**Hand-over after visit: hollow-body electric guitar**

The customer runs a small chain of guitar shops. Its players work clubs and want the look and warm tone of an arched-top hollow-body electric, without the bulk or the squeal at stage volume. This is a premium instrument. Finish and feel count for more than cost. They will take about 120 a year.

**What they need**
- Scale 636 mm and nut width 43 mm, fixed, to match the guitars their players already own. 22 frets.
- Weight no more than 4 kg, strung.
- Body no deeper than 50 mm at its edge. The whole guitar must go into their case, 1,150 x 400 mm inside.
- Ordinary ball-end strings, 0.25 to 1.17 mm. These pull about 500 N in tune; allow a steady 600 N for heavier sets.
- String height over the 12th fret adjustable from 1.5 to 2.5 mm by the player. Each string's octave must be correctable by itself, and the neck's bow both ways.
- Tuning that stays where it is set.
- Two covered humbuckers, 70 x 38.5 mm with height screws 78 mm apart, which players swap. Either or both must be selectable while playing. The neck position must sound round and warm.
- A standard 6.35 mm mono plug, and a shoulder strap.
- Heated rooms in winter, damp stages in summer.

**Who makes it**
A small instrument workshop with routers, a mill, lathe, laser cutter, saws, bending forms, glue presses and a spray booth. Outside firms do plating, casting, moulding, sheet metal and springs, and the usual trade houses supply hardware and electronics.

---

**Where 600 N goes**

The strings decide the structure. They pull the tail and the head together with 600 N for the life of the guitar, so I want a straight path of solid wood from the string anchor to the nut. The body must also weigh little and not sing along with the amplifier.

A fully hollow box is lightest, but its thin top would carry the bridge and feed back. A solid body would cure that. However, filling the space beside a central beam means about 68,000 mm² x 34 mm = 2.3 litres of mahogany, or some 1.2 kg. On my budget of 3.4 kg that breaks the 4 kg limit. So I put a mahogany block 100 mm wide from tail to neck, with an air chamber on each side. Bridge, string anchor and neck all fix to it.

The body is 44 mm deep at the edge: two 5 mm plates and a 34 mm rim. Two 8 mm linings then leave 18 mm inside the rim, enough for a 16 mm jack. Going to the permitted 50 mm would add about 0.15 kg of block and gain nothing I need. The outline is 348 mm wide, with a cutaway on the treble side for the upper frets.

**Arched plates on a flat block**

Top and back could be pressed plywood or carved solid wood. Pressed plates resist damp better, but they have one thickness, so the block would need matching arches. Carved from book-matched acacia, each plate is about 5 mm thick over the chambers and flat inside where it meets the block. It is up to 17.5 mm thick there, which gives the bridge bushings wood to bite. At 120 a year the router does this without press tools. The price is movement: a 345 mm plate swelling 0.15 % per percent of moisture grows about 1.6 mm over a 3 % change, and twice that from a heated room's 6 % to a damp summer's 12 %.

The crown of the top is planed at 2 degrees, parallel to the neck's face and 7 mm below it. The pickup rings then sit flat and nearly parallel to the strings.

The rim is 3 mm thick and turns a 22 mm radius in the cutaway. Bent in one piece, its surface would stretch 1.5 / 23.5 = 6.4 %. Six 0.5 mm veneers glued in a form see 0.25 / 22.25 = 1.1 % each. The linings are laminated likewise from mahogany and widen the gluing land. Maple bindings, 1.5 mm thick, cover the plates' edges.

**Neck, and room for fret 22**

The neck is mahogany, routed from a quartersawn blank, with a tenon 38 mm wide and about 98 mm long glued into the block. The joint falls at fret 15. A bought two-way truss rod lies under the fingerboard, and a 4 mm key reaches it from the head.

The weakest section is at the key's trough, just behind the nut. The strings act about 13 mm from its centroid, and I estimate 5,400 mm⁴ there: 600 x 13 x 7 / 5,400 = 10 MPa. Mahogany breaks near 80 MPa along the grain. But the head leans back 13 degrees, so the grain runs out there; with lasting load that leaves about a third, 27 MPa, which still covers the strings. A fall will be harder on it than the strings, and a drop test must show whether the head needs a scarf joint.

The fingerboard is stained rosewood, 6 mm thick with a 305 mm camber. Its slots are sawn 0.6 mm wide for bought barbed fret wire. It ends a quarter of a millimetre from the neck pickup's ring. Fret 22 lies 457.5 mm from the nut, and with 9.6 mm of margin behind it the board is 467.1 mm long. A board for 21 frets, with the same margin, would be 456.5 mm long and end 1 mm short of fret 22. It would let the neck pickup sit 10.6 mm farther from the bridge, where it sounds warmer. But the brief fixes 22 frets, so the pickup gives way. The customer must be told of the warmth this may cost.

**Holding the strings, and setting them**

One bar could both anchor and support the strings, but its screws would then take the full pull at the saddles' height, 6 to 7 mm higher than an anchor needs. I separate the jobs. An aluminium tailpiece hooks on two M8 steel studs, and a brass bridge stands on two thumbwheels. The strings turn about 13 degrees over the saddles, so at 600 N the bridge is pressed down with only 600 x 2 sin 6.5° = 136 N. At its middle pockets that bends it to about 1,460 x 6.3 / 180 = 51 MPa; even soft brass yields near 125.

Each stud takes 300 N about 7 mm above the foot of its 6.2 mm relief: 300 x 7 / 23.4 = 90 MPa. With the tailpiece raised 5 mm, the thread bends where it leaves the bushing: 300 x 13 / 26.5 = 147 MPa, where drawn 11SMnPb30 yields near 400. The tailpiece's hook sees 300 x 3 mm on a web 5.3 x 5 mm, about 38 MPa against 240 for 6061-T6. Brass bushings, 22.5 mm long, spread the load through the top into the block. Their wall is only 1.5 mm, so they must be pressed in straight.

The thumbwheels run from 3.3 mm below the drawn position to 4 mm above. Half of that appears at fret 12, so 1.8 mm becomes 0.2 to 3.8 mm. Each saddle has its own screw and 5.4 mm of travel. Post spacings of 73.8 and 82 mm are common ones, so replacements can be found.

Bridge, saddles and tailpiece are milled, and the round fittings turned; casting tools would not pay at this volume. Pockets therefore have round corners. Brass is nickel plated; the steel studs and the aluminium tailpiece get copper under the nickel.

**Pickups and wiring**

Each pickup hangs on two screws and springs in a milled ABS ring. The pockets are 72 x 41 mm, with ears 88 mm long for the feet. With a single screw at each end, a pickup can tilt; the ring's 0.6 mm of play stops it near 3.5 degrees, and players must try whether that matters. There is a volume control for each pickup, one tone control, and a three-way toggle. A window in the block lets the soldered harness pass from the bridge pickup's pocket into the treble chamber. It leaves only 44 mm of the block's width there, all on the bass side, so the thick pad of the back must share the string load. The jack goes through the lower treble rim, where a plywood patch gives it a flat seat.

I buy tuners, truss rod, pickups, controls, jack, frets, strings and standard screws. The tuners are sealed 18:1 worm units, which strings cannot drive backwards.

**Putting it together**

Block, linings and jack patch go into the rim first. Two 8 mm dowels through the block place the back and the top for gluing, though they enter each plate by only 8 mm. Binding follows. The neck is built up with rod, fingerboard, frets, head veneer and nut, then glued in, and all but the oiled fingerboard is lacquered. After that come earth wire, bushings, tuners, harness, pickups, bridge and strings. The rod cover goes on after the neck is set.

**Check against the brief**

- Scale 636 mm, nut 43 mm: met.
- 22 frets: met.
- Ball-end strings, 0.25 to 1.17 mm: met, with 5.2 mm ball seats, 2.5 mm tailpiece holes, nut slots up to 1.25 mm and 1.8 mm post eyes.
- 4 kg: 3.4 kg budgeted, to be confirmed on the scales.
- Edge depth 50 mm: met, 44 mm.
- Case 1,150 x 400 mm: met, 1,040 mm over the tail strap button and 348 mm wide.
- 600 N: neck, studs, bridge and tailpiece pass by the sums above; the block at its window, and long-term creep, are to be tested.
- String height 1.5 to 2.5 mm: met, 0.2 to 3.8 mm.
- Octave for each string: met, 5.4 mm of travel, up to 3.7 mm past the scale length at the treble and 5.5 at the bass, where about 2 and 4 are usual. Neck bow both ways: met by the two-way rod.
- Tuning stays set: the worm drive holds the posts; drift as the wood takes up damp is to be tested.
- Two 70 x 38.5 mm humbuckers with screws at 78 mm, either or both: met; a swap means resoldering two leads.
- Warm neck tone and freedom from squeal: to be tested on stage.
- 6.35 mm plug and strap: met.
- Dry winters, damp summers: to be tested. The solid plates push on thin 1.5 mm bindings, and this is the risk I watch most.
- Premium cost level: not costed. Finish and feel are to be judged on the first guitar, and the hours for 120 a year worked out.

design.py (build123d, millimetres) builds the pieces and their assembly, and ends with product, the parts list, where each made piece names the folder of its shop programs. Its other words: bodies: what moves as one, the first standing still; joins: how the copies of a body hold; joints: a tree, each at 0 in the pose drawn; stops: copies that meet at the end of a range; couples: gears, screws, belts and cables; followers: pushed along until they touch; springs: their two ends; cables: drawn only; order: each copy with the way it comes from, and how far; show: about six seconds of the product at work; yearly: how many are made in a year; spec: the ratings, loads, sizes and flows of such a product. Part 1 of 2:

FILE: design.py
"""x runs from the tail to the head; the bass side is +y."""
from functools import cache
from math import cos, hypot, pi, radians, sin, sqrt, tan

from build123d import *


# Body. Its outline is a chain of tangent arcs from the tail: (radius, turn); a negative turn is a hollow.
LOWER_BOUT = [(200, 12), (168, 68), (136, 45), (360, 9), (44, -72)]
UPPER_BOUT = [(380, 7), (68, 73), (89, 31), (290, 7)]
CUTAWAY = [(310, 9), (51, 32), (34, 81), (42, 41), (22, -135)]
JOINT_X, DEPTH = 476.5, 44  # the neck joins at fret 15
PLATE_T, RIM_T, BINDING_T = 5, 3, 1.5  # plate and rim thickness
RIM_H, TOP_Z = DEPTH - 2 * PLATE_T, DEPTH - PLATE_T
LINING_T, LINING_H, BLOCK_W = 4, 8, 100
PLY_T = 0.5  # rim and linings are glued up in a form from veneers this thick
DOWEL_D, DOWEL_L, DOWELS = 8, 50, ((80, 0), (292, 0))  # through the block, they place top and back on it
DOWEL_DEEP = (DOWEL_L - RIM_H) / 2 + 0.5
# The arch rises from its foot to a crown that is planed at the neck's angle: (foot, crown) all round.
ARCH_LOWER = [((19, 57), (127, 20)), ((52, 112), (135, 40)), ((105, 150), (152, 54)), ((165, 163), (178, 60)),
              ((222, 148), (215, 58)), ((270, 112), (260, 53)), ((312, 90), (303, 51)), ((354, 103), (340, 51))]
ARCH_UPPER = [((403, 119), (372, 51)), ((445, 100), (395, 46)), ((464, 55), (406, 26)), ((460, 6), (409, 0)), ((436, -16), (409, -20)),
              ((412, -36), (403, -37)), ((410, -68), (394, -48)), ((422, -98), (381, -51)), ((398, -117), (364, -51))]
ARCH = [((11, 0), (125, 0)), *ARCH_LOWER, *ARCH_UPPER, *[((x, -y), (u, -v)) for (x, y), (u, v) in ARCH_LOWER[::-1]]]
ARCH_RISE = [0, 0.17, 0.53, 0.87, 1]  # share of the height at even steps from foot to crown
ARCH_RUNOUT_X = 484  # where the crown's plane meets the level of the edge
# Each f-hole is a slit and two eyes: corners, with a point on the arc between them.
F_SLIT = [(127, 127), (138, 117.5), (150, 113), (178, 110.5), (203, 116.5), (219, 109), (238, 105), (256, 99.5),
          (270, 84.5), (249, 93), (228, 96.5), (211, 95), (195, 90.5), (176, 97.5), (156, 102), (136, 110)]
F_LOWER_EYE = [(128, 131.5), (131, 143), (141.5, 148), (150.5, 139), (141.5, 129.5), (136, 131.5), (133, 137), (130.5, 134.5)]
F_UPPER_EYE = [(271, 83.5), (269.5, 72), (261.5, 66.5), (254.5, 73.5), (261.5, 80.5), (264.5, 80), (267, 78), (269, 80.5)]
F_TIP_R = 1  # the cutter rounds the points

# Neck, from the nut and the face under the fingerboard
SCALE, FRETS, NUT_X, NECK_ANGLE, HEAD_ANGLE = 636, 22, 845, 2, 13
NUT_W, NUT_T, BOARD_END_W, BOARD_L, BOARD_T, CAMBER_R = 43, 5, 58, 467.1, 6, 305
NECK_STAND = 7  # the neck's face over the crown of the top, which puts the bridge at the middle of its travel
NECK_DEEP, NECK_TAPER = 15.2, 0.009  # depth of wood at the nut, and its gain a millimetre
HEEL_L, THROAT_L = 56, 44
HEEL_ROWS = [(HEEL_L, 0), (43, 0.8), (31, 3.5), (22, 12), (16, 25), (11.5, 39), (8, 53), (5, 68), (2, 84), (-1, 100)]  # (from the shoulder, deeper)
THROAT_ROWS = [(0, 0, 0), (9, 3.5, 0.3), (18, 10, 2.5), (26, 18, 8), (33, 27, 16), (39, 36, 25), (THROAT_L, 45, 35)]  # (from the nut, wider, deeper)
TENON_W, TENON_R, TENON_Z, GLUE = 38, 5, 14, 0.1
ROD_L, ROD_W, ROD_H, ROD_AXIS, ROD_SET, ROD_PLAY = 400, 6, 9, 6, 1, 0.2  # two-way truss rod, 6 x 9
BARREL_D, BARREL_L, KEY_HOLE, KEY_START = 7, 14, 6.5, 10  # way in for its 4 mm key
KEY_WAYS = ((44, 8), (30, 14))  # (end, width) of the trough, and of the room in which the key swings
BOARD_PINS, BOARD_PIN_D, BOARD_PIN_L, BOARD_PIN_UP = ((-52, 11), (-344, -11)), 2, 6, 2.5  # they place the fingerboard for gluing
FRET_W, FRET_H, TANG_W, TANG_H = 2.4, 1.1, 0.64, 1.7  # the tang's barbs, 0.9 across, bite into the slot's walls; it is drawn plain
SLOT_W, SLOT_DEEP = 0.6, 2.2  # the standard sawn slot, into which this wire is pressed
DOT_D, DOT_T, DOT_FRETS, OCTAVE_DOT_Y = 6, 1.5, (3, 5, 7, 9, 15, 17, 19), 17
GAUGES = (0.25, 0.33, 0.43, 0.66, 0.91, 1.17)  # treble to bass
NUT_PITCH, NUT_CLEAR, NUT_SINK, ACTION = 7, 0.3, 0.9, 1.8  # the strings' undersides: over the frets at the nut, under its top, over fret 12
NOTCH_W = (0.4, 0.4, 0.5, 0.75, 1, 1.25)  # round-bottomed slots, a little over each gauge
NOTCH_FALL, NOTCH_R = 4, 30  # their floors fall from the nut's front edge, and curve on down to the head's angle
STRING_PULL, BRIDGE_PRESS = 500, 100  # newtons, all six in tune

# Head, from the back of the nut along its face
HEAD_T, VENEER_T, HEAD_BINDING_W = 13, 2, 2
HEAD_FLARE = [(0, NUT_W / 2), (18, 26.5), (34, 39.5)]
HEAD_SIDE = [HEAD_FLARE[-1], (85, 35.5), (162, 51.5)]
HEAD_OGEE = [HEAD_SIDE[-1], (168, 37.5), (176.5, 24)]
HEAD_L = 184.5
TUNER_U, TUNER_PITCH, TUNER_Y = 54, 34.5, (24, 24, 26.5)
TUNER_HOLE, TUNER_RATIO, TUNER_EYE, TUNER_POST, TUNER_WAIST = 10, 18, 21, 25, 4.6
WORM_OFF, WORM_Z, WORM_MODULE, TUNER_LUG = 7, -5.25, 0.5, (-8.5, 6.5)
BUTTON_ROOT, BUTTON_END, BUTTON_W, BUTTON_T = 19.5, 37.5, 25, 7
BUTTON_TURNS = (125, 10, 88, 60, 55, 5)
COVER_W, COVER_L, COVER_T, COVER_SCREWS, COVER_HOLE, COVER_PILOT = 28, 54.5, 1.5, ((3.5, 0), (50.5, 0)), 2.2, 1.4

# Bridge and tailpiece
BRIDGE_X, BRIDGE_SKEW, POST_SPAN, STRING_PITCH = 206.3, 2, 73.8, 10.3
BRIDGE_L, BRIDGE_W, BRIDGE_H = 85, 12.5, 8.5
POCKET_L, POCKET_W, POCKET_R, POCKET_DEEP = 9.5, 8.2, 1, 5.8
SADDLE_T, SADDLE_W, SADDLE_H, SADDLE_BEVEL, SADDLE_NOTCH, SADDLE_AXIS = 3, 8, 9, 2.2, 0.4, 2.9
SADDLE_SET = (0.5, -0.5, -1.5, 0.5, -0.5, -1.5)  # intonation
SCREW_D, SCREW_PITCH, SCREW_THREAD_L, SCREW_HEAD, SCREW_TIP_D, SCREW_L = 3, 0.5, 10.5, (4.6, 2), 2.4, 14.3
CLIP_GROOVE, CLIP_D, CLIP_T = 1.9, 4.5, 0.5  # DIN 6799 1.9
WHEEL_D, WHEEL_T, PIN_D, PIN_L, PIN_HOLE, POST_THREAD_L, WHEEL_RISE = 16, 2, 4, 8, 4.4, 18, 4
THREAD_D, THREAD_PITCH, RELIEF_D, RELIEF_L = 8, 1.25, 6.2, 2.5  # M8 on posts and studs
BUSH_D, BUSH_L, BUSH_FLANGE, BUSH_HOLE, BUSH_SINK = 11.05, 22.5, (14, 1), 11, 0.3
TAIL_X, TAIL_Z, STUD_SPAN = 167.5, 60.5, 82
TAIL_L, TAIL_W, TAIL_H, TAIL_BAR_L, TAIL_SHOULDER, EAR_T, EAR_R = 102, 16, 10.5, 68, 7, 5, 5
STRING_HOLE, STRING_MOUTH, STRING_Z, BALL_SEAT = 2.5, 4.5, 3.5, (5.2, 4)  # for the strings' 4 x 3 ball ends
STUD_HEAD, STUD_NECK_D, STUD_COLLAR_T, STUD_THREAD_L, STUD_SLOT, HOOK_PLAY = (12.7, 2.8), 7.9, 1.5, 19, 1.5, 0.5
EAR_PLAY, STUD_CHAMFER = 0.4, 0.5  # the ears' play in the studs' necks, and their lead-in

# Pickups: standard humbucker, 70 x 38.5, on screws 78 apart
PICKUP_X = (355.7, 258.7)  # neck, bridge
PICKUP_L, PICKUP_W, PICKUP_H, PICKUP_LEG, PICKUP_SPAN = 70, 38.5, 17, 23, 78
PICKUP_PROUD, PROUD_RANGE = (1, 3.5), (-2, 5.5)  # over the rings: set 2 under the fretted outer strings; from the screws' ends to the open strings
POLE_X, POLE_PITCH, FOOT_T, HEIGHT_PITCH, HEIGHT_HOLE = 9, 9.8, 1.5, 0.45, 2.9  # legs and feet
RING_L, RING_W, RING_H, RING_SCREWS = 89, 44, 9.5, (36.5, 81)
SPRING_D, SPRING_WIRE, SPRING_COILS, SPRING_FREE = 4, 0.45, 14, 19.5
SPRING_SEAT_D, SPRING_SEAT = 4.3, 2  # in the ring's underside
SPRING_L = [PICKUP_LEG - FOOT_T - proud - RING_H + SPRING_SEAT for proud in PICKUP_PROUD]
WELL_L, WELL_W, WELL_EARS, WELL_DEEP, WINDOW_Y = 72, 41, (14, 88), 12, 6
GROOVE_W, GROOVE_Y, EARTH_W = 8, -20, 3  # ways for the leads

# Pickguard, controls and strap buttons
GUARD_EDGE = [(423, -29.5), (412, -42), (401, -61), (392, -70.5), (380, -73.5), (366, -70), (353, -67), (340, -70),
              (320, -81.5), (290, -89.5), (262, -81.5), (248.5, -64), (246.5, -45)]
GUARD_T, GUARD_BEVEL, GUARD_LIFT, GUARD_GAP, GUARD_SCREWS = 3, 0.8, 3, 0.5, ((254.5, -51.5), (407, -35.5))
SPACER_L, PAD_AT, BUMPER_D, BUMPER_AT = 3.5, (380, -64), 16, (291, -80)  # rubber, squeezed under the guard's screws and its two lobes
POTS = ((144, -88.5), (187, -136), (95.5, -119))  # neck volume, bridge volume, tone
TOGGLE_AT, TOGGLE_HOLE, TOGGLE_PIVOT, TOGGLE_THROW = (189.5, -77), 12.5, 5, 15
PANEL_T, SEAT_SINK, POT_HOLE, POT_SEATS, TOGGLE_SEATS = 3, 1, 7.3, (15, 19), (17, 22)  # outer and inner spot faces, with room for a socket
POT_LUG, POT_REACH, POT_DEEP, POT_SHAFT_D, POT_SHAFT_L, POT_SPLIT = 5, 17.5, 8.5, 6, 15, 1
POT_LOCK, JACK_LOCK = (12.5, 7.4, 0.8), (16, 9.8, 0.6)  # toothed washers inside the body (outer, bore, thickness)
KNOB_D, KNOB_H, KNOB_DOME, KNOB_EDGE = 18.5, 13.5, 1.5, 1.2
KNOB_BORE, KNOB_RECESS = (6.1, 7.5), (13, 1)  # the shaft's end carries the knob clear of the arch
GRUB_D, GRUB_PITCH, GRUB_L, GRUB_Z = 3, 0.5, 6, 4.5  # its set screw bears in line with the shaft's split
JACK_RUN, JACK_HOLE, JACK_W, JACK_BUSH_L, JACK_TIP = 163, 9.7, 16, 9.5, 25  # along the rim from the tail; for a 6.35 mm mono plug
PATCH_L, PATCH_H, PATCH_T, PATCH_R = 40, 17.5, 3, LOWER_BOUT[1][0] - RIM_T  # doubles the rim behind the jack, and gives it a flat seat
STRAP_L, STRAP_FOOT, STRAP_WAIST, STRAP_HEAD, STRAP_HOLE, FELT_T = 9.5, 10, 6.5, 12.5, 3.7, 1.5
REST_TILT, REST_LIFT = 0.87, 11

UP = (Align.CENTER, Align.CENTER, Align.MIN)
DOWN = (Align.CENTER, Align.CENTER, Align.MAX)
SLOPE = tan(radians(NECK_ANGLE))


def crown_z(x):
    return DEPTH + (ARCH_RUNOUT_X - x) * SLOPE


def on_crown(x, y=0):
    return Pos(x, y, crown_z(x)) * Rot(0, NECK_ANGLE, 0)


def fret_x(n):
    return -SCALE * (1 - 2 ** (-n / 12))


def half_width(x):
    return (NUT_W - (BOARD_END_W - NUT_W) * min(x, 0) / BOARD_L) / 2


def sag(y):
    return CAMBER_R - sqrt(CAMBER_R ** 2 - y ** 2)


def six(pitch):
    return [(k - 2.5) * pitch for k in range(6)]


def at(place, x=0, y=0, z=0):
    return (place * Pos(x, y, z)).position


def way(place, x=0, y=0, z=0):
    return at(place, x, y, z) - place.position


# Places, in the body's coordinates unless they say otherwise
NECK = Pos(NUT_X, 0, crown_z(NUT_X) + NECK_STAND) * Rot(0, NECK_ANGLE, 0)
BODY_IN_NECK = NECK.inverse()
HEAD_IN_NECK = Pos(NUT_T, 0, 0) * Rot(0, HEAD_ANGLE, 0)
TUNERS = [(TUNER_U + k * TUNER_PITCH, side * TUNER_Y[k], side) for side in (-1, 1) for k in (0, 1, 2)[::-side]]  # treble to bass string
TUNERS_IN_HEAD = [Pos(u, y, -HEAD_T) * Rot(0, 0, 90 * side) for u, y, side in TUNERS]
LUGS_IN_HEAD = [p * Pos(TUNER_LUG[0], side * TUNER_LUG[1]) * Rot(180, 0, 0) for p, (_, _, side) in zip(TUNERS_IN_HEAD, TUNERS)]
DOTS = [((fret_x(n - 1) + fret_x(n)) / 2, y) for n, y in [*((n, 0) for n in DOT_FRETS), (12, OCTAVE_DOT_Y), (12, -OCTAVE_DOT_Y)]]
SADDLE_TOP = at(NECK, -SCALE, 0, BOARD_T + FRET_H + 2 * ACTION - NUT_CLEAR).Z + SADDLE_NOTCH
BRIDGE = Pos(BRIDGE_X, 0, SADDLE_TOP - SADDLE_H + POCKET_DEEP - BRIDGE_H) * Rot(0, 0, BRIDGE_SKEW)
FLOORS = [(y, BRIDGE_H - POCKET_DEEP - round(sag(y), 1)) for y in six(STRING_PITCH)]  # the saddles follow the camber
POSTS = [at(BRIDGE, 0, side * POST_SPAN / 2) for side in (-1, 1)]
STUDS = [Vector(TAIL_X, side * STUD_SPAN / 2, TAIL_Z) for side in (-1, 1)]
BUSHES = [Vector(p.X, p.Y, round(crown_z(p.X) - BUSH_SINK, 1)) for p in POSTS + STUDS]
RINGS = [on_crown(x) for x in PICKUP_X]
RING_HOLES = GridLocations(*RING_SCREWS, 2, 2).local_locations
GUARD = on_crown(PICKUP_X[0]) * Pos(-PICKUP_X[0], 0, GUARD_LIFT)
HEEL_X = (JOINT_X - NUT_X) / cos(radians(NECK_ANGLE))
HEEL_DEEP = round(-at(BODY_IN_NECK, JOINT_X, 0, PLATE_T).Z, 1)
STRAP_IN_NECK = Pos(HEEL_X + 9, 0, -HEEL_DEEP) * Rot(180, 0, 0)  # second button, on the heel
STRAP_AT_TAIL = Pos(0, 0, DEPTH / 2) * Rot(0, -90, 0)
# Pilot holes: (place of the mouth, diameter, depth), z pointing out
TOP_PILOTS = [(r * h, 1.4, 8) for r in RINGS for h in RING_HOLES] + [(GUARD * Pos(*p, -GUARD_LIFT), 1.4, 7.5) for p in GUARD_SCREWS]
NECK_PILOTS = [(HEAD_IN_NECK * p, 1.6, 9) for p in LUGS_IN_HEAD] + [(HEAD_IN_NECK * Pos(*p), COVER_PILOT, 4) for p in COVER_SCREWS] + [(STRAP_IN_NECK, 2.5, 20)]
BLOCK_PILOTS = [(STRAP_AT_TAIL * Pos(0, 0, -RIM_T), 2.5, 18)]
NECK_PIN_HOLES = [(Pos(*p), BOARD_PIN_D - 0.05, BOARD_PIN_L - BOARD_PIN_UP) for p in BOARD_PINS]  # tight in the neck, an easy fit in the board
BOARD_PIN_HOLES = [(Pos(*p) * Rot(180, 0, 0), BOARD_PIN_D + 0.05, BOARD_PIN_UP + 0.3) for p in BOARD_PINS]


def bores(holes):
    """Drilled holes, as bodies to take away."""
    return [place * turned((0, 1), (d / 2, 1), (d / 2, -deep), (0, -deep - 0.3 * d)) for place, d, deep in holes]


def turned(*outline):
    """A round piece from (radius, z) corners."""
    with BuildPart() as piece:
        with BuildSketch(Plane.XZ):
            with BuildLine():
                Polyline(*outline, close=True)
            make_face()
        revolve(axis=Axis.Z)
    return piece.part


def arcs(points):
    """Arcs from corner to corner, through the points between."""
    return [Edge.make_three_point_arc(*points[k:k + 3]) for k in range(0, len(points) - 2, 2)]


# ---- Body

def flank(chain, side, inset):
    start, heading, edges = Vector(inset, 0), Vector(0, side), []
    with BuildLine(mode=Mode.PRIVATE):
        for radius, turn in chain:
            edges.append(JernArc(start, heading, radius - inset * (1 if turn > 0 else -1), -side * turn).edge())
            start, heading = edges[-1] @ 1, edges[-1] % 1
    return edges


def outline(inset, short=0, across=None):
    """The body's edge, so far inside, from the neck round the cutaway and the tail to the neck again."""
    treble, bass = flank(LOWER_BOUT + CUTAWAY, -1, inset), flank(LOWER_BOUT + UPPER_BOUT, 1, inset)
    corner, end = Vector(JOINT_X - short, (treble[-1] @ 1).Y), bass[-1] @ 1
    front = [] if across is None else [Edge.make_line(end, (end.X, corner.Y + across))]
    return Wire([Edge.make_line(corner, treble[-1] @ 1), *[e.reversed() for e in treble[::-1]], *bass, *front])


def body_plan(inset):
    return Face(outline(inset, inset, across=0).close())


def lining_path(side):
    path = Wire(flank(LOWER_BOUT + (UPPER_BOUT if side > 0 else CUTAWAY), side, RIM_T + LINING_T / 2))
    clear = [k / 1000 for k in range(1001) if abs((path @ (k / 1000)).Y) > BLOCK_W / 2 + 1]
    return path.trim(clear[0], clear[-1])


def strip(path, thick, high):
    with BuildPart() as bent:
        with BuildSketch(Plane(path @ 0, x_dir=(0, 0, 1), z_dir=path % 0)):
            Rectangle(high, thick, align=(Align.MIN, Align.CENTER))
        sweep(path=path)
    return bent.part


def jack_place():
    path = Wire(flank(LOWER_BOUT, -1, 0))
    point, along = path.position_at(JACK_RUN, position_mode=PositionMode.LENGTH), path.tangent_at(JACK_RUN, position_mode=PositionMode.LENGTH)
    return Plane(point + Vector(0, 0, DEPTH / 2), x_dir=(0, 0, 1), z_dir=along.cross(Vector(0, 0, 1))).location


JACK = jack_place()
RIM_HOLES = [(JACK, JACK_HOLE, RIM_T + 2), (STRAP_AT_TAIL, STRAP_HOLE, RIM_T + 2)]


def make_rim():  # the veneers of rim and linings are drawn as one strip
    with BuildPart() as rim:
        add(Pos(0, 0, PLATE_T) * strip(outline(RIM_T / 2), RIM_T, RIM_H))
        add(bores(RIM_HOLES), mode=Mode.SUBTRACT)
    return rim.part


def make_jack_patch():
    with BuildPart() as patch:
        with BuildSketch(Plane.YZ):
            Rectangle(PATCH_L, 2 * PATCH_T, align=(Align.CENTER, Align.MIN))
            with Locations((0, PATCH_T - PATCH_R)):
                Circle(PATCH_R, mode=Mode.INTERSECT)
        extrude(amount=PATCH_H / 2, both=True)
        Hole(JACK_HOLE / 2)
    return patch.part


def make_bass_lining():
    return strip(lining_path(1), LINING_T, LINING_H)


def make_treble_lining():
    return strip(lining_path(-1), LINING_T, LINING_H)


def make_top_binding():  # the edges are sanded round after gluing
    return strip(outline(BINDING_T / 2), BINDING_T, PLATE_T)


def make_back_binding():
    return strip(outline(BINDING_T / 2, across=BINDING_T), BINDING_T, PLATE_T)


@cache
def arch():
    contours = []
    for k, rise in enumerate(ARCH_RISE):
        ring = [Vector(foot) + (Vector(crown) - Vector(foot)) * k / (len(ARCH_RISE) - 1) for foot, crown in ARCH]
        ring = [Vector(p.X, p.Y, DEPTH + rise * (crown_z(p.X) - DEPTH)) for p in ring]
        contours.append(Wire([Edge.make_spline(ring, periodic=True, parameters=list(range(len(ring) + 1)))]))
    return Solid.make_loft(contours)


@cache
def plate():
    """An arched plate, flat inside where it lies on the block."""
    with BuildPart() as carved:
        with BuildSketch(Plane.XY.offset(TOP_Z)):
            add(body_plan(BINDING_T))
        extrude(amount=PLATE_T)
        add(arch())
        with BuildPart(mode=Mode.SUBTRACT):  # over the two air chambers
            add(Pos(0, 0, -PLATE_T - GLUE) * arch())
            with BuildSketch(Plane.YZ):  # the pad, with flanks at 45 degrees
                Polygon(*[(side * (BLOCK_W / 2 + up), TOP_Z + up) for side, up in ((-1, -1), (1, -1), (1, 20), (-1, 20))], align=None)
            extrude(amount=JOINT_X, mode=Mode.SUBTRACT)
        with Locations(*[(*p, TOP_Z) for p in DOWELS]):
            Cylinder(DOWEL_D / 2, DOWEL_DEEP, align=UP, mode=Mode.SUBTRACT)
    return carved.part


@cache
def seat(x, y):
    """Where a control bears on the inside of the top."""
    outside = max(p.Z for p, _ in arch().find_intersection_points(Axis((x, y, 0), (0, 0, 1))))
    return Vector(x, y, round(outside - SEAT_SINK - PANEL_T, 1))


def controls():
    return [(seat(*p), POT_HOLE, *POT_SEATS) for p in POTS] + [(seat(*TOGGLE_AT), TOGGLE_HOLE, *TOGGLE_SEATS)]


@cache
def f_holes():
    with BuildSketch() as holes:
        for points in (F_SLIT, F_LOWER_EYE, F_UPPER_EYE):
            with BuildSketch() as hole:
                add(Face(Wire(arcs(points + points[:1]))))
                tips = [points[k] for k in ((0, 4, 8, 12) if points is F_SLIT else (0,))]
                fillet([hole.vertices().sort_by_distance((*tip, 0))[0] for tip in tips], F_TIP_R)
        mirror(about=Plane.XZ)
    return holes.sketch


def wells():
    with BuildSketch() as pickup_wells:
        with Locations(*[(x, 0) for x in PICKUP_X]):
            RectangleRounded(WELL_W, WELL_L, 3)
            RectangleRounded(*WELL_EARS, 4)
    return pickup_wells.sketch


def tenon_plan(start, play):
    """The tenon from above, with its root radii and the neck beyond the shoulder."""
    with BuildSketch() as tenon:
        with Locations((JOINT_X - play, 0)):
            Rectangle(JOINT_X - play - start, TENON_W + 2 * play, align=(Align.MAX, Align.CENTER))
            Rectangle(2 * HEEL_L, BLOCK_W, align=(Align.MIN, Align.CENTER))
        fillet(tenon.vertices().group_by(Axis.X)[1].sort_by(Axis.Y)[1:3], TENON_R - play)
    return tenon.sketch

def neck_seat():
    with BuildSketch() as footprint:
        Polygon(*[(x, side * (half_width(x - NUT_X) + GLUE)) for x, side in ((PICKUP_X[0], -1), (JOINT_X + 10, -1), (JOINT_X + 10, 1), (PICKUP_X[0], 1))], align=None)
    return footprint.sketch


def make_top():
    with BuildPart() as top:
        add(plate())
        with BuildSketch():
            add([f_holes(), wells()])
            add(tenon_plan(PICKUP_X[0], GLUE) & neck_seat())
        extrude(amount=2 * DEPTH, mode=Mode.SUBTRACT)
        with BuildSketch(Plane.XY.offset(DEPTH)):
            add(neck_seat())
        extrude(amount=DEPTH, mode=Mode.SUBTRACT)
        for place, hole, outer, inner in controls():
            with Locations(place):
                Cylinder(hole / 2, DEPTH, mode=Mode.SUBTRACT)
                Cylinder(inner / 2, DEPTH, align=DOWN, mode=Mode.SUBTRACT)
                with Locations((0, 0, PANEL_T)):
                    Cylinder(outer / 2, DEPTH, align=UP, mode=Mode.SUBTRACT)
        with Locations(*BUSHES):
            Cylinder(BUSH_HOLE / 2, DEPTH, mode=Mode.SUBTRACT)
            Cylinder(BUSH_FLANGE[0] / 2 + 0.25, DEPTH, align=UP, mode=Mode.SUBTRACT)
        add(bores(TOP_PILOTS), mode=Mode.SUBTRACT)
    return top.part


def make_back():
    return mirror(plate(), about=Plane.XY.offset(DEPTH / 2))


def window_plan():
    """The harness goes into the treble chamber through this gap in the block."""
    with BuildSketch() as window:
        with Locations((PICKUP_X[1], WINDOW_Y)):
            RectangleRounded(WELL_W, BLOCK_W, 5, align=(Align.CENTER, Align.MAX))
    return window.sketch


def groove_plan():
    with BuildSketch() as groove:
        with Locations((sum(PICKUP_X) / 2, GROOVE_Y)):
            Rectangle(PICKUP_X[0] - PICKUP_X[1], GROOVE_W)
    return groove.sketch


def mortise_plan():
    with BuildSketch() as mortise:
        add(tenon_plan(PICKUP_X[0] + WELL_W / 2 - TENON_R, GLUE))
        fillet(mortise.vertices().group_by(Axis.X)[0], TENON_R)
    return mortise.sketch


def block_plan():
    """The inside of the rim, with a nose that runs out between the rim's ends to the neck's heel."""
    edge = outline(RIM_T)
    return Face(Wire([*edge.edges(), Edge.make_line(edge @ 1, (JOINT_X, (edge @ 1).Y))]).close())


def make_centre_block():
    with BuildPart() as block:
        with BuildSketch(Plane.XY.offset(PLATE_T)):
            add(block_plan())
            Rectangle(3 * JOINT_X, BLOCK_W, mode=Mode.INTERSECT)
            add(window_plan(), mode=Mode.SUBTRACT)
            with Locations(*DOWELS):
                Circle(DOWEL_D / 2, mode=Mode.SUBTRACT)
        extrude(amount=RIM_H)
        with BuildSketch(Plane.XY.offset(TOP_Z)):
            add([wells(), groove_plan()])
        extrude(amount=-WELL_DEEP, mode=Mode.SUBTRACT)
        with BuildSketch(Plane.XY.offset(TENON_Z - GLUE)):
            add(mortise_plan())
        extrude(amount=DEPTH, mode=Mode.SUBTRACT)
        with Locations(*[(p.X, p.Y, TOP_Z) for p in BUSHES]):
            Cylinder(BUSH_HOLE / 2, WELL_DEEP, align=DOWN, mode=Mode.SUBTRACT)
        with Locations((TAIL_X, STUDS[0].Y, TOP_Z)):  # for the string earth
            Box(EARTH_W, BLOCK_W, EARTH_W, align=(Align.CENTER, Align.MAX, Align.MAX), mode=Mode.SUBTRACT)
        add(bores(BLOCK_PILOTS), mode=Mode.SUBTRACT)
    return block.part


# ---- Neck

def neck_section(x, wider=0, deeper=0):
    half, reach = half_width(x) + wider, (NECK_DEEP - NECK_TAPER * min(x, 0) + deeper) * 4 / 3
    back = Edge.make_bezier((x, half, 0), (x, half, -reach), (x, -half, -reach), (x, -half, 0))
    return Wire([back, Edge.make_line(back @ 1, back @ 0)])


def head_edges():
    """Flare, side and crown of the head; the first two are those of the bass side."""
    crown = [*HEAD_OGEE, (HEAD_L, 0), *[(u, -y) for u, y in HEAD_OGEE[::-1]]]
    return arcs(HEAD_FLARE), arcs(HEAD_SIDE), arcs(crown)


def head_plan():
    flare, side, crown = head_edges()
    return Face(Wire([*flare, *side, *crown, *[e.mirror(Plane.XZ) for e in side + flare], Edge.make_line((0, -NUT_W / 2), (0, NUT_W / 2))]))


@cache
def make_neck():
    with BuildPart() as neck:
        add(Solid.make_loft([neck_section(HEEL_X + x, 0, deeper) for x, deeper in HEEL_ROWS]))
        with BuildSketch(Plane.XZ):  # the heel's shoulder and cap
            Polygon(*[(HEEL_X - z * SLOPE, z) for z in (DEPTH, -HEEL_DEEP)], (0, -HEEL_DEEP), (0, DEPTH), align=None)
        extrude(amount=BLOCK_W, both=True, mode=Mode.INTERSECT)
        add(Solid.make_loft([neck_section(HEEL_X + HEEL_L), neck_section(0), neck_section(NUT_T)], ruled=True))
        with BuildPart():  # the tenon, and over it the tongue that lies on the top
            with BuildSketch(Plane(BODY_IN_NECK * Pos(0, 0, TENON_Z))):
                add(tenon_plan(PICKUP_X[0], 0))
                Rectangle(2 * JOINT_X, BLOCK_W, mode=Mode.INTERSECT)
            extrude(amount=DEPTH)
            with BuildSketch(Plane(BODY_IN_NECK * Pos(0, 0, DEPTH + GLUE))):
                Rectangle(2 * JOINT_X, BLOCK_W)
            extrude(amount=DEPTH)
            with BuildSketch():
                add(board_plan(0))
            extrude(amount=-HEEL_DEEP, mode=Mode.INTERSECT)
        with BuildPart():  # the head, and the throat that blends it into the shaft
            with BuildSketch(Plane(HEAD_IN_NECK)):
                add(head_plan())
            extrude(amount=-HEAD_T)
            split(bisect_by=Plane.YZ.offset(NUT_T + THROAT_L))
            with BuildPart():
                add(Solid.make_loft([neck_section(NUT_T + x, wider, deeper) for x, wider, deeper in THROAT_ROWS]))
                with BuildSketch(Plane(HEAD_IN_NECK)):
                    add(head_plan())
                extrude(amount=-DEPTH, mode=Mode.INTERSECT)
                with Locations(HEAD_IN_NECK * Pos(15, 0, -HEAD_T)):
                    Box(HEAD_L, BLOCK_W, DEPTH, align=(Align.MIN, Align.CENTER, Align.MAX), mode=Mode.SUBTRACT)
        for shape, deep in rod_channel():
            with BuildSketch():
                add(shape)
            extrude(amount=-deep, mode=Mode.SUBTRACT)
        with Locations(*[HEAD_IN_NECK * p for p in TUNERS_IN_HEAD]):
            Cylinder(TUNER_HOLE / 2, 3 * HEAD_T, mode=Mode.SUBTRACT)
        add(bores(NECK_PILOTS + NECK_PIN_HOLES + [KEY_BORE]), mode=Mode.SUBTRACT)
    return neck.part


KEY_BORE = (Pos(NUT_T + KEY_START + 4, 0, -ROD_AXIS - ROD_PLAY) * Rot(0, 90, 0), KEY_HOLE, NUT_T + KEY_START + 7)


def rod_channel():
    """(outline, depth) of the rod's channel, the room for its barrel, and the trough and room for the key."""
    spans = [(-ROD_SET - ROD_L - 1.7, -ROD_SET, ROD_W + ROD_PLAY, ROD_H + ROD_PLAY), (-ROD_SET - BARREL_L - 1, 0, BARREL_D + 1, ROD_H + 1),
             *[(NUT_T + KEY_START, NUT_T + end, wide, ROD_H + 0.5) for end, wide in KEY_WAYS]]
    with BuildSketch(mode=Mode.PRIVATE):
        return [(Pos((a + b) / 2, 0) * RectangleRounded(b - a, wide, 2), deep) for a, b, wide, deep in spans]


def board_plan(inset):
    end = inset - BOARD_L
    return Face(Wire.make_polygon([(x, side * (half_width(x) - inset)) for x, side in ((end, -1), (0, -1), (0, 1), (end, 1))]))


def camber(top, length=3 * SCALE):
    return Solid.make_cylinder(CAMBER_R + top - BOARD_T, length, Plane((-length / 2, 0, BOARD_T - CAMBER_R), x_dir=(0, 0, -1), z_dir=(1, 0, 0)))


def make_fingerboard():
    with BuildPart() as board:
        extrude(board_plan(BINDING_T), BOARD_T + 1)
        add(camber(BOARD_T), mode=Mode.INTERSECT)
        with BuildPart(mode=Mode.SUBTRACT):
            with Locations(*[(fret_x(n + 1), 0, BOARD_T) for n in range(FRETS)]):
                Box(SLOT_W, BLOCK_W, 2 * BOARD_T)
            add(camber(BOARD_T - SLOT_DEEP), mode=Mode.SUBTRACT)
        with Locations(*[(x, y, BOARD_T - sag(y) - DOT_T) for x, y in DOTS]):
            Cylinder(DOT_D / 2 + 0.05, BOARD_T, align=UP, mode=Mode.SUBTRACT)
        add(bores(BOARD_PIN_HOLES), mode=Mode.SUBTRACT)
    return board.part


EDGE_L = hypot(BOARD_L, (BOARD_END_W - NUT_W) / 2) - 0.05


def make_board_binding():
    with BuildPart() as binding:
        with BuildSketch():
            Polygon((0, 0), (EDGE_L, 0), (EDGE_L, BOARD_T - sag(NUT_W / 2)), (0, BOARD_T - sag(BOARD_END_W / 2)), align=None)
        extrude(amount=BINDING_T)
    return binding.part


def make_end_binding():
    with BuildPart() as binding:
        with BuildSketch():
            Rectangle(2 * (half_width(BINDING_T - BOARD_L) - BINDING_T), BOARD_T + 1, align=(Align.CENTER, Align.MIN))
            with Locations((0, BOARD_T - CAMBER_R)):
                Circle(CAMBER_R, mode=Mode.INTERSECT)
        extrude(amount=BINDING_T)
    return binding.part


def make_fret(n):
    half = half_width(fret_x(n))
    with BuildPart() as fret:
        with BuildSketch(Plane.XZ):
            with BuildLine():
                ThreePointArc((-FRET_W / 2, 0), (0, FRET_H), (FRET_W / 2, 0))
                Polyline((FRET_W / 2, 0), (TANG_W / 2, 0), (TANG_W / 2, -TANG_H), (-TANG_W / 2, -TANG_H), (-TANG_W / 2, 0), (-FRET_W / 2, 0))
            make_face()
        revolve(axis=Axis((0, 0, -CAMBER_R), (1, 0, 0)), revolution_arc=8)
        mirror(about=Plane.XZ)
        with BuildSketch(Plane.YZ):  # ends bevelled, the tang cut back from the binding
            edge = [(half - BINDING_T - 0.3, -4), (half - BINDING_T - 0.3, -sag(half - BINDING_T - 0.3) - 0.02), (half, -sag(half) - 0.02), (half - 1.5, 2)]
            Polygon(*edge, *[(-y, z) for y, z in edge[::-1]], align=None)
        extrude(amount=FRET_W, both=True, mode=Mode.INTERSECT)
    return Pos(fret_x(n), 0, BOARD_T) * fret.part


NUT_TOP = BOARD_T + FRET_H + NUT_CLEAR + NUT_SINK
NOTCH_X = -NOTCH_R * sin(radians(NOTCH_FALL))
NOTCHES = [(y, NUT_TOP - NUT_SINK - sag(y) - NOTCH_R * cos(radians(NOTCH_FALL))) for y in six(NUT_PITCH)]  # with NOTCH_X, the centres of the floors' curves


def make_nut():
    with BuildPart() as nut:
        Box(NUT_T, NUT_W, 2 * BOARD_T, align=(Align.MIN, Align.CENTER, Align.MIN))
        add(camber(NUT_TOP), mode=Mode.INTERSECT)
        for (y, z), wide in zip(NOTCHES, NOTCH_W):
            with BuildSketch(Plane.YZ.offset(NOTCH_X)):
                with Locations((y, z + NOTCH_R + NUT_T / 2)):
                    SlotOverall(NUT_T, wide, rotation=90)
            revolve(axis=Axis((NOTCH_X, y, z), (0, 1, 0)), revolution_arc=2 * HEAD_ANGLE, mode=Mode.SUBTRACT)
    return nut.part


@cache
def veneer_plan():
    """The head's face inside its binding, which is open toward the nut."""
    with BuildSketch() as face:
        add(head_plan())
        Rectangle(10, NUT_W, align=(Align.MAX, Align.CENTER))
        offset(amount=-HEAD_BINDING_W, kind=Kind.INTERSECTION)
        split(bisect_by=Plane.YZ.offset(GLUE))
    return face.face()


def make_head_veneer():
    with BuildPart() as veneer:
        with BuildSketch():
            add(veneer_plan())
            for end, wide in KEY_WAYS:
                with Locations(((KEY_START + end) / 2, 0)):
                    RectangleRounded(end - KEY_START, wide, 2, mode=Mode.SUBTRACT)
            with Locations(*[(u, y) for u, y, _ in TUNERS]):
                Circle(TUNER_HOLE / 2, mode=Mode.SUBTRACT)
            with Locations(*COVER_SCREWS):
                Circle(COVER_PILOT / 2, mode=Mode.SUBTRACT)
        extrude(amount=VENEER_T)
    return veneer.part


def head_binding(k):
    """The strip along one of the head's edges, mitred at its ends."""
    outer = Wire(head_edges()[k])
    ends = [outer @ 0, outer @ 1]
    inner = [Vector(veneer_plan().vertices().sort_by_distance(p)[0]) for p in ends]
    run = [e for e in veneer_plan().edges() if outer.distance_to(e @ 0.5) < HEAD_BINDING_W + 0.1 and e.length > 2 * HEAD_BINDING_W]
    with BuildPart() as binding:
        extrude(Face(Wire([*outer.edges(), *run, *[Edge.make_line(a, b) for a, b in zip(ends, inner)]])), VENEER_T, dir=(0, 0, 1))
    return binding.part


def make_flare_binding():
    return head_binding(0)


def make_side_binding():
    return head_binding(1)


def make_crown_binding():
    return head_binding(2)


def make_rod_cover():
    half = [(0, COVER_W / 2 - 0.5), (12, COVER_W / 2 + 0.3), (24, COVER_W / 2), (41, 9.5), (COVER_L, 0)]
    with BuildPart() as cover:
        with BuildSketch():
            with BuildLine():
                add(arcs(half))
                mirror(about=Plane.XZ)
                Line(half[0], (0, -half[0][1]))
            make_face()
        extrude(amount=COVER_T)
        with Locations(*COVER_SCREWS):
            Hole(COVER_HOLE / 2)
    return cover.part


# ---- Bridge and tailpiece

def make_bridge():
    with BuildPart() as bridge:
        with BuildSketch():
            SlotOverall(BRIDGE_L, BRIDGE_W, rotation=90)
            with GridLocations(0, POST_SPAN, 1, 2):
                Circle(PIN_HOLE / 2, mode=Mode.SUBTRACT)
        extrude(amount=BRIDGE_H)
        chamfer(bridge.faces().sort_by(Axis.Z)[-1].outer_wire().edges(), 0.3)
        for y, floor in FLOORS:
            with BuildSketch(Plane.XY.offset(floor)):
                with Locations((0, y)):
                    RectangleRounded(POCKET_L, POCKET_W, POCKET_R)
            extrude(amount=BRIDGE_H, mode=Mode.SUBTRACT)
        add(bores(BRIDGE_HOLES), mode=Mode.SUBTRACT)
    return bridge.part


BRIDGE_HOLES = [(Pos(side * BRIDGE_W / 2, y, floor + SADDLE_AXIS) * Rot(0, 90 * side, 0), d + 0.1, 4)
                for side, d in ((1, SCREW_D), (-1, SCREW_TIP_D)) for y, floor in FLOORS]


def make_saddle():
    with BuildPart() as saddle:
        Box(SADDLE_T, SADDLE_W, SADDLE_H, align=UP)
        chamfer(saddle.faces().sort_by(Axis.Z)[-1].edges().sort_by(Axis.X)[0], SADDLE_BEVEL)
        with BuildSketch(Plane.YZ):
            with Locations((0, SADDLE_AXIS)):
                Circle(SCREW_D / 2)
            with Locations((0, SADDLE_H - SADDLE_NOTCH)):
                Polygon((0, 0), (1, 1), (-1, 1), align=None)
        extrude(amount=SADDLE_T, both=True, mode=Mode.SUBTRACT)
    return saddle.part


GROOVE_Z = -BRIDGE_W - 0.05  # the clip lies just behind the bridge


def make_saddle_screw():
    r, tip, (head_d, head_t) = SCREW_D / 2, SCREW_TIP_D / 2, SCREW_HEAD
    with BuildPart() as screw:
        add(turned((0, -SCREW_L), (tip - 0.2, -SCREW_L), (tip, 0.2 - SCREW_L), (tip, -SCREW_THREAD_L), (r, r - tip - SCREW_THREAD_L), (r, 0),
                   (head_d / 2, 0), (head_d / 2, head_t), (0, head_t)))
        with BuildSketch(Plane.XY.offset(GROOVE_Z)):
            Circle(r)
            Circle(CLIP_GROOVE / 2, mode=Mode.SUBTRACT)
        extrude(amount=-CLIP_T - 0.05, mode=Mode.SUBTRACT)
        with Locations((0, 0, head_t)):
            Box(head_d + 1, 1, head_t, mode=Mode.SUBTRACT)
    return screw.part


def threaded_end(length):
    """Corners of an M8 shank under z = 0, with its relief."""
    r = THREAD_D / 2
    return [(0, -length), (r - 1, -length), (r, 1 - length), (r, -RELIEF_L), (RELIEF_D / 2, -RELIEF_L), (RELIEF_D / 2, 0)]


def make_bridge_post():  # the thumbwheel's knurled rim is drawn plain
    r, top = PIN_D / 2, WHEEL_T + PIN_L
    return turned(*threaded_end(POST_THREAD_L), (WHEEL_D / 2, 0), (WHEEL_D / 2, WHEEL_T), (r, WHEEL_T), (r, top - 0.8), (r - 0.8, top), (0, top))


STUD_NECK = (STUD_COLLAR_T, STUD_COLLAR_T + EAR_T + EAR_PLAY)
STUD_TOP = STUD_NECK[1] + STUD_HEAD[1]


def make_stud():
    r, neck, (low, high), c = STUD_HEAD[0] / 2, STUD_NECK_D / 2, STUD_NECK, STUD_CHAMFER
    with BuildPart() as stud:
        add(turned(*threaded_end(STUD_THREAD_L), (r, 0), (r, low - c), (r - c, low), (neck, low),
                   (neck, high), (r - c, high), (r, high + c), (r, STUD_TOP - c), (r - c, STUD_TOP), (0, STUD_TOP)))
        with Locations((0, 0, STUD_TOP)):
            Box(3 * r, STUD_SLOT, 2 * STUD_SLOT, mode=Mode.SUBTRACT)
    return stud.part


def make_bushing():  # a band of knurl bites into the wood; it is drawn plain
    r, bore, (flange_d, flange_t) = BUSH_D / 2, THREAD_D / 2, BUSH_FLANGE
    return turned((bore, -BUSH_L), (r - 0.5, -BUSH_L), (r, 1 - BUSH_L), (r, 0), (flange_d / 2, 0), (flange_d / 2, flange_t), (bore, flange_t))


BALL_SEATS = [(Pos(-TAIL_W / 2, y, STRING_Z) * Rot(0, -90, 0), *BALL_SEAT) for y in six(STRING_PITCH)]
STRING_MOUTHS = [Pos(TAIL_W / 2, y, STRING_Z) * Rot(0, 90, 0) for y in six(STRING_PITCH)]


def make_tailpiece():
    with BuildPart() as tail:
        with BuildSketch():
            RectangleRounded(TAIL_W, TAIL_L, EAR_R)
            with Locations(*[((TAIL_W + HOOK_PLAY) / 2, side * STUD_SPAN / 2) for side in (-1, 1)]):  # the strings draw these hooks on to the studs
                SlotCenterToCenter(TAIL_W, STUD_NECK_D + HOOK_PLAY, mode=Mode.SUBTRACT)
        extrude(amount=EAR_T)
        with BuildSketch(Plane.XZ):
            with BuildLine():
                ThreePointArc((-TAIL_W / 2, TAIL_SHOULDER), (0, TAIL_H), (TAIL_W / 2, TAIL_SHOULDER))
                Polyline((TAIL_W / 2, TAIL_SHOULDER), (TAIL_W / 2, 0), (-TAIL_W / 2, 0), (-TAIL_W / 2, TAIL_SHOULDER))
            make_face()
        extrude(amount=TAIL_BAR_L / 2, both=True)
        add(bores(BALL_SEATS), mode=Mode.SUBTRACT)
        with Locations(*STRING_MOUTHS):
            CounterSinkHole(STRING_HOLE / 2, STRING_MOUTH / 2, TAIL_W, counter_sink_angle=90)
    return tail.part

# ---- Fittings

def make_pickup_ring():
    with BuildPart() as ring:
        with BuildSketch():
            RectangleRounded(RING_W, RING_L, 2.5)
            RectangleRounded(PICKUP_W + 0.6, PICKUP_L + 0.6, 3, mode=Mode.SUBTRACT)
            with GridLocations(0, PICKUP_SPAN, 1, 2):
                Circle(HEIGHT_HOLE / 2, mode=Mode.SUBTRACT)
        extrude(amount=RING_H)
        chamfer(ring.faces().sort_by(Axis.Z)[-1].outer_wire().edges(), 0.5)
        with Locations(*[h * Pos(0, 0, RING_H) for h in RING_HOLES]):
            CounterSinkHole(1.1, 2, counter_sink_angle=90)
        with GridLocations(0, PICKUP_SPAN, 1, 2):
            Cylinder(SPRING_SEAT_D / 2, SPRING_SEAT, align=UP, mode=Mode.SUBTRACT)
    return ring.part


def make_neck_spring():
    return sleeve(SPRING_D, SPRING_D - 2 * SPRING_WIRE, SPRING_L[0])


def make_bridge_spring():  # the same spring, drawn up shorter
    return sleeve(SPRING_D, SPRING_D - 2 * SPRING_WIRE, SPRING_L[1])


def make_pickguard():
    with BuildPart() as guard:
        with BuildSketch():
            with BuildLine():
                Spline(*GUARD_EDGE)
                Polyline(GUARD_EDGE[-1], (GUARD_EDGE[-1][0], GUARD_EDGE[0][1]), GUARD_EDGE[0])
            make_face()
            with Locations(*[(x, 0) for x in PICKUP_X]):
                RectangleRounded(RING_W + 2 * GUARD_GAP, RING_L + 2 * GUARD_GAP, 3, mode=Mode.SUBTRACT)
        extrude(amount=GUARD_T)
        chamfer(guard.faces().sort_by(Axis.Z)[-1].edges(), GUARD_BEVEL)
        with Locations(*[(*p, GUARD_T) for p in GUARD_SCREWS]):
            CounterSinkHole(1.1, 2, counter_sink_angle=90)
    return guard.part


GRUB = Pos(0, -KNOB_D / 2, GRUB_Z) * Rot(90, 0, 0)


def make_knob():
    r = KNOB_D / 2
    with BuildPart() as knob:
        with BuildSketch(Plane.XZ) as section:
            with BuildLine():
                Polyline((0, KNOB_H), (0, 0), (r, 0), (r, KNOB_H - KNOB_DOME))
                TangentArc((0, KNOB_H), (r, KNOB_H - KNOB_DOME), tangent=(1, 0))
            make_face()
            fillet(section.vertices().sort_by_distance((r, KNOB_H, 0))[0], KNOB_EDGE)
        revolve(axis=Axis.Z)
        for d, deep in (KNOB_BORE, KNOB_RECESS):  # for a 6 mm splined shaft, and over its bush
            Cylinder(d / 2, deep, align=UP, mode=Mode.SUBTRACT)
        with Locations(GRUB):
            Hole(GRUB_D / 2, r)
    return knob.part


STRAP_OUTLINE = [(STRAP_FOOT / 2, 0), (STRAP_FOOT / 2, 1), (STRAP_WAIST / 2, 4), (STRAP_WAIST / 2, STRAP_L - 3), (STRAP_HEAD / 2, STRAP_L - 3),
                 (STRAP_HEAD / 2, STRAP_L - 1), (STRAP_HEAD / 2 - 1.5, STRAP_L)]


def make_strap_button():
    return turned((STRAP_HOLE / 2, 0), *STRAP_OUTLINE, (3.5, STRAP_L), (STRAP_HOLE / 2, STRAP_L - 3.5 + STRAP_HOLE / 2))


# ---- Bought parts

def sleeve(outer, bore, length):
    return turned((bore / 2, 0), (outer / 2, 0), (outer / 2, length), (bore / 2, length))


def recessed(screw, d, top):
    with BuildPart() as crossed:
        add(screw)
        with Locations((0, 0, top), Location((0, 0, top), (0, 0, 90))):
            Box(1.1 * d, 0.25 * d, 0.7 * d, mode=Mode.SUBTRACT)
    return crossed.part


def make_wood_screw(d, length):
    return recessed(turned((0, 0), (d, 0), (d / 2, -d / 2), (d / 2, 1.2 * d - length), (0.1, -length), (0, -length)), d, 0)


def make_pan_screw(d, length, head_d, head_t, point=0.3):
    return recessed(turned((0, head_t), (0.3 * head_d, head_t), (head_d / 2, 0.45 * head_t), (head_d / 2, 0), (d / 2, 0), (d / 2, point - length),
                           (max(d / 2 - point, 0.2), -length), (0, -length)), d, head_t)


def make_set_screw():
    r = GRUB_D / 2
    with BuildPart() as screw:
        add(turned((0, 0), (r, 0), (r, 0.35 - GRUB_L), (r - 0.35, -GRUB_L), (0, -GRUB_L)))
        with BuildSketch():
            RegularPolygon(r / 2, 6, major_radius=False)
        extrude(amount=-r, mode=Mode.SUBTRACT)
    return screw.part


def make_pin(d, length, lead):
    return turned((0, 0), (d / 2 - lead, 0), (d / 2, lead), (d / 2, length - lead), (d / 2 - lead, length), (0, length))


def make_dowel():
    with BuildPart() as dowel:
        add(Pos(0, 0, -DOWEL_L / 2) * make_pin(DOWEL_D, DOWEL_L, 1))
        with PolarLocations(DOWEL_D / 2, 16, start_angle=360 / 32):  # flutes for the glue
            Cylinder(0.4, DOWEL_L, mode=Mode.SUBTRACT)
    return dowel.part


def make_lock_washer(outer, bore, thick):  # its twisted teeth bite both ways; they are drawn pressed flat
    with BuildPart() as washer:
        add(sleeve(outer, bore, thick))
        with PolarLocations(bore / 2, 8):
            Box((outer - bore) / 2, 1.2, 3 * thick, mode=Mode.SUBTRACT)
    return washer.part


def make_clip():
    with BuildPart() as clip:
        add(sleeve(CLIP_D, CLIP_GROOVE, CLIP_T))
        Box(CLIP_D, 0.85 * CLIP_GROOVE, 3 * CLIP_T, align=(Align.MIN, Align.CENTER, Align.CENTER), mode=Mode.SUBTRACT)
    return clip.part


def make_bumper():
    return Sphere(BUMPER_D / 2, arc_size1=0, align=UP)


def make_rod_bar():
    start = BARREL_L + 0.3
    with BuildPart() as bar:
        with Locations((start, 0, ROD_AXIS)):
            Box(ROD_L - start, ROD_W, 3, align=(Align.MIN, Align.CENTER, Align.MAX))
        with Locations((start + 5, 0, ROD_AXIS), (ROD_L - 5, 0, ROD_AXIS)):
            Box(10, ROD_W, ROD_H, align=DOWN)  # end blocks, threaded right and left
        with Locations(Location((ROD_L / 2, 0, 0), (0, 90, 0))):
            Cylinder(2.53, ROD_L - 1, mode=Mode.SUBTRACT)
    return bar.part


def make_rod():
    with BuildPart() as rod:
        add(Rot(0, 90, 0) * turned((0, 0), (BARREL_D / 2, 0), (BARREL_D / 2, BARREL_L), (2.5, BARREL_L), (2.5, ROD_L - 3), (0, ROD_L - 3)))
        with BuildSketch(Plane.YZ):
            RegularPolygon(2, 6, major_radius=False)
        extrude(amount=8, mode=Mode.SUBTRACT)
    return rod.part


def make_tuner_housing(side):
    lug, worm = (TUNER_LUG[0], side * TUNER_LUG[1]), Location((4, -side * WORM_OFF, WORM_Z), (0, 90, 0))
    with BuildPart() as housing:
        with BuildSketch():
            with Locations((0, -side * WORM_OFF / 2)):
                RectangleRounded(16, WORM_OFF + 13, 5)
        extrude(amount=2 * WORM_Z)
        fillet(housing.faces().sort_by(Axis.Z)[0].edges(), 2.5)
        with BuildSketch():
            SlotCenterPoint((lug[0] / 2, lug[1] / 2), lug, 6)
            with Locations(lug):
                Circle(1.2, mode=Mode.SUBTRACT)
        extrude(amount=-2.5)
        with Locations(worm):
            Cylinder(3.6, 10, align=UP)
            Cylinder(3, BUTTON_ROOT - 4.2, align=UP)
            Cylinder(2.05, 2 * BUTTON_ROOT, align=UP, mode=Mode.SUBTRACT)
            Cylinder(3.3, 9, align=DOWN, mode=Mode.SUBTRACT)
        add(sleeve(TUNER_HOLE - 0.2, 8, 6))
        Cylinder(3.05, 8, mode=Mode.SUBTRACT)
        with Locations((0, 0, WORM_Z)):
            Cylinder(5.3, 3, mode=Mode.SUBTRACT)
    return housing.part


def make_tuner_bushing():
    face = HEAD_T + VENEER_T
    with BuildPart() as bushing:
        add(turned((0, 1.5), (4, 1.5), (4, face), (7.25, face), (7.25, face + 0.4), (6.5, face + 0.8), (0, face + 0.8)))
        with BuildSketch(Plane.XY.offset(face + 0.8)):
            RegularPolygon(5, 6, major_radius=False)
        extrude(amount=2.2)
        Cylinder(3.05, 4 * face, mode=Mode.SUBTRACT)
    return bushing.part


def make_tuner_post():
    pitch_r = WORM_MODULE * TUNER_RATIO / 2
    with BuildPart() as post:
        add(turned((0, WORM_Z), (3, WORM_Z), (3, TUNER_EYE - 2.5), (TUNER_WAIST / 2, TUNER_EYE - 1), (TUNER_WAIST / 2, TUNER_EYE + 1),
                   (3, TUNER_EYE + 2.5), (3, TUNER_POST - 0.6), (2.4, TUNER_POST), (0, TUNER_POST)))
        with BuildSketch(Plane.XY.offset(WORM_Z)):  # the pinion
            Circle(pitch_r - 0.6)
            with PolarLocations(pitch_r, TUNER_RATIO):
                Polygon((-0.7, -0.45), (0, -0.3), (0.45, -0.08), (0.45, 0.08), (0, 0.3), (-0.7, 0.45), align=None)
        extrude(amount=1.3, both=True)
        with Locations(Location((0, 0, TUNER_EYE), (0, 90, 0))):
            Cylinder(0.9, 8, mode=Mode.SUBTRACT)
    return post.part


def worm():
    lead, r = pi * WORM_MODULE, WORM_OFF - WORM_MODULE * TUNER_RATIO / 2
    with BuildPart() as ridge:
        with BuildLine():
            Helix(lead, 4 * lead, r, center=(0, 0, -2 * lead))
        with BuildSketch(Plane.XZ):
            with Locations((r, -2 * lead)):
                Polygon((-0.7, -0.6), (0.45, -0.18), (0.45, 0.18), (-0.7, 0.6), align=None)
        sweep(is_frenet=True)
        add(turned((0, -4.8), (r - 0.6, -4.8), (r - 0.6, BUTTON_ROOT + 1), (0, BUTTON_ROOT + 1)))
    return Plane((0, 0, 0), (0, 0, 1), (1, 0, 0)) * ridge.part


def make_tuner_button():
    half, inner, outer = BUTTON_W / 2, BUTTON_ROOT + 3.5, BUTTON_END - 5
    with BuildPart() as button:
        with BuildSketch():
            with BuildLine():
                ThreePointArc((inner, -half), (BUTTON_ROOT, 0), (inner, half))
                Line((inner, half), (outer, half))
                ThreePointArc((outer, half), (BUTTON_END, 0), (outer, -half))
                Line((outer, -half), (inner, -half))
            make_face()
        extrude(amount=BUTTON_T, both=True)
        with BuildSketch(Plane.YZ):
            Ellipse(1.25 * half, BUTTON_T / 2)
        extrude(amount=2 * BUTTON_END, mode=Mode.INTERSECT)
        add(worm())
    return button.part


PICKUP_TAGS = [(x, GROOVE_Y, -PICKUP_H - 2) for x in (-3, 3)]  # hot, screen


def make_pickup():
    with BuildPart() as pickup:
        with BuildSketch():
            RectangleRounded(PICKUP_W, PICKUP_L, 3)
        extrude(amount=-PICKUP_H)
        fillet(pickup.faces().sort_by(Axis.Z)[-1].edges(), 1.5)
        with Locations(*[(POLE_X, y, 0) for y in six(POLE_PITCH)]):
            add(turned((0, 0), (2.5, 0), (2.3, 0.4), (1.2, 0.7), (0, 0.7)))
            Box(6, 0.7, 0.7, align=UP, mode=Mode.SUBTRACT)
        with BuildSketch(Plane.YZ):  # legs, with tapped feet
            with Locations((PICKUP_L / 2 - 1, -PICKUP_LEG)):
                Rectangle(1, PICKUP_LEG - PICKUP_H, align=Align.MIN)
                Rectangle(PICKUP_SPAN / 2 - PICKUP_L / 2 + 4, FOOT_T, align=Align.MIN)
            mirror(about=Plane.YZ)
        extrude(amount=4.5, both=True)
        with GridLocations(0, PICKUP_SPAN, 1, 2):
            Cylinder(1.25, 3 * PICKUP_LEG, mode=Mode.SUBTRACT)
        with Locations(*PICKUP_TAGS):
            Box(2, 0.5, 2, align=UP)
    return pickup.part


POT_LUGS = [(k * POT_LUG, 1 - POT_REACH, -3.8) for k in (-1, 0, 1)]  # earth end, wiper, hot end


def make_pot():  # a toothed washer takes the place of its locating tab
    with BuildPart() as pot:
        add(turned((0, -POT_DEEP), (7.5, -POT_DEEP), (8.25, 0.75 - POT_DEEP), (8.25, 0), (3.5, 0), (3.5, 7), (3.06, 7), (3.06, -1.5), (0, -1.5)))
        with Locations((0, 0, -3.3)):
            Box(3 * POT_LUG - 1, POT_REACH - 5, 1.4, align=(Align.CENTER, Align.MAX, Align.MIN))
        with Locations(*[(x, y - 1, z) for x, y, z in POT_LUGS]):
            Box(2.2, POT_REACH, 0.5, align=(Align.CENTER, Align.MIN, Align.MIN))
    return pot.part
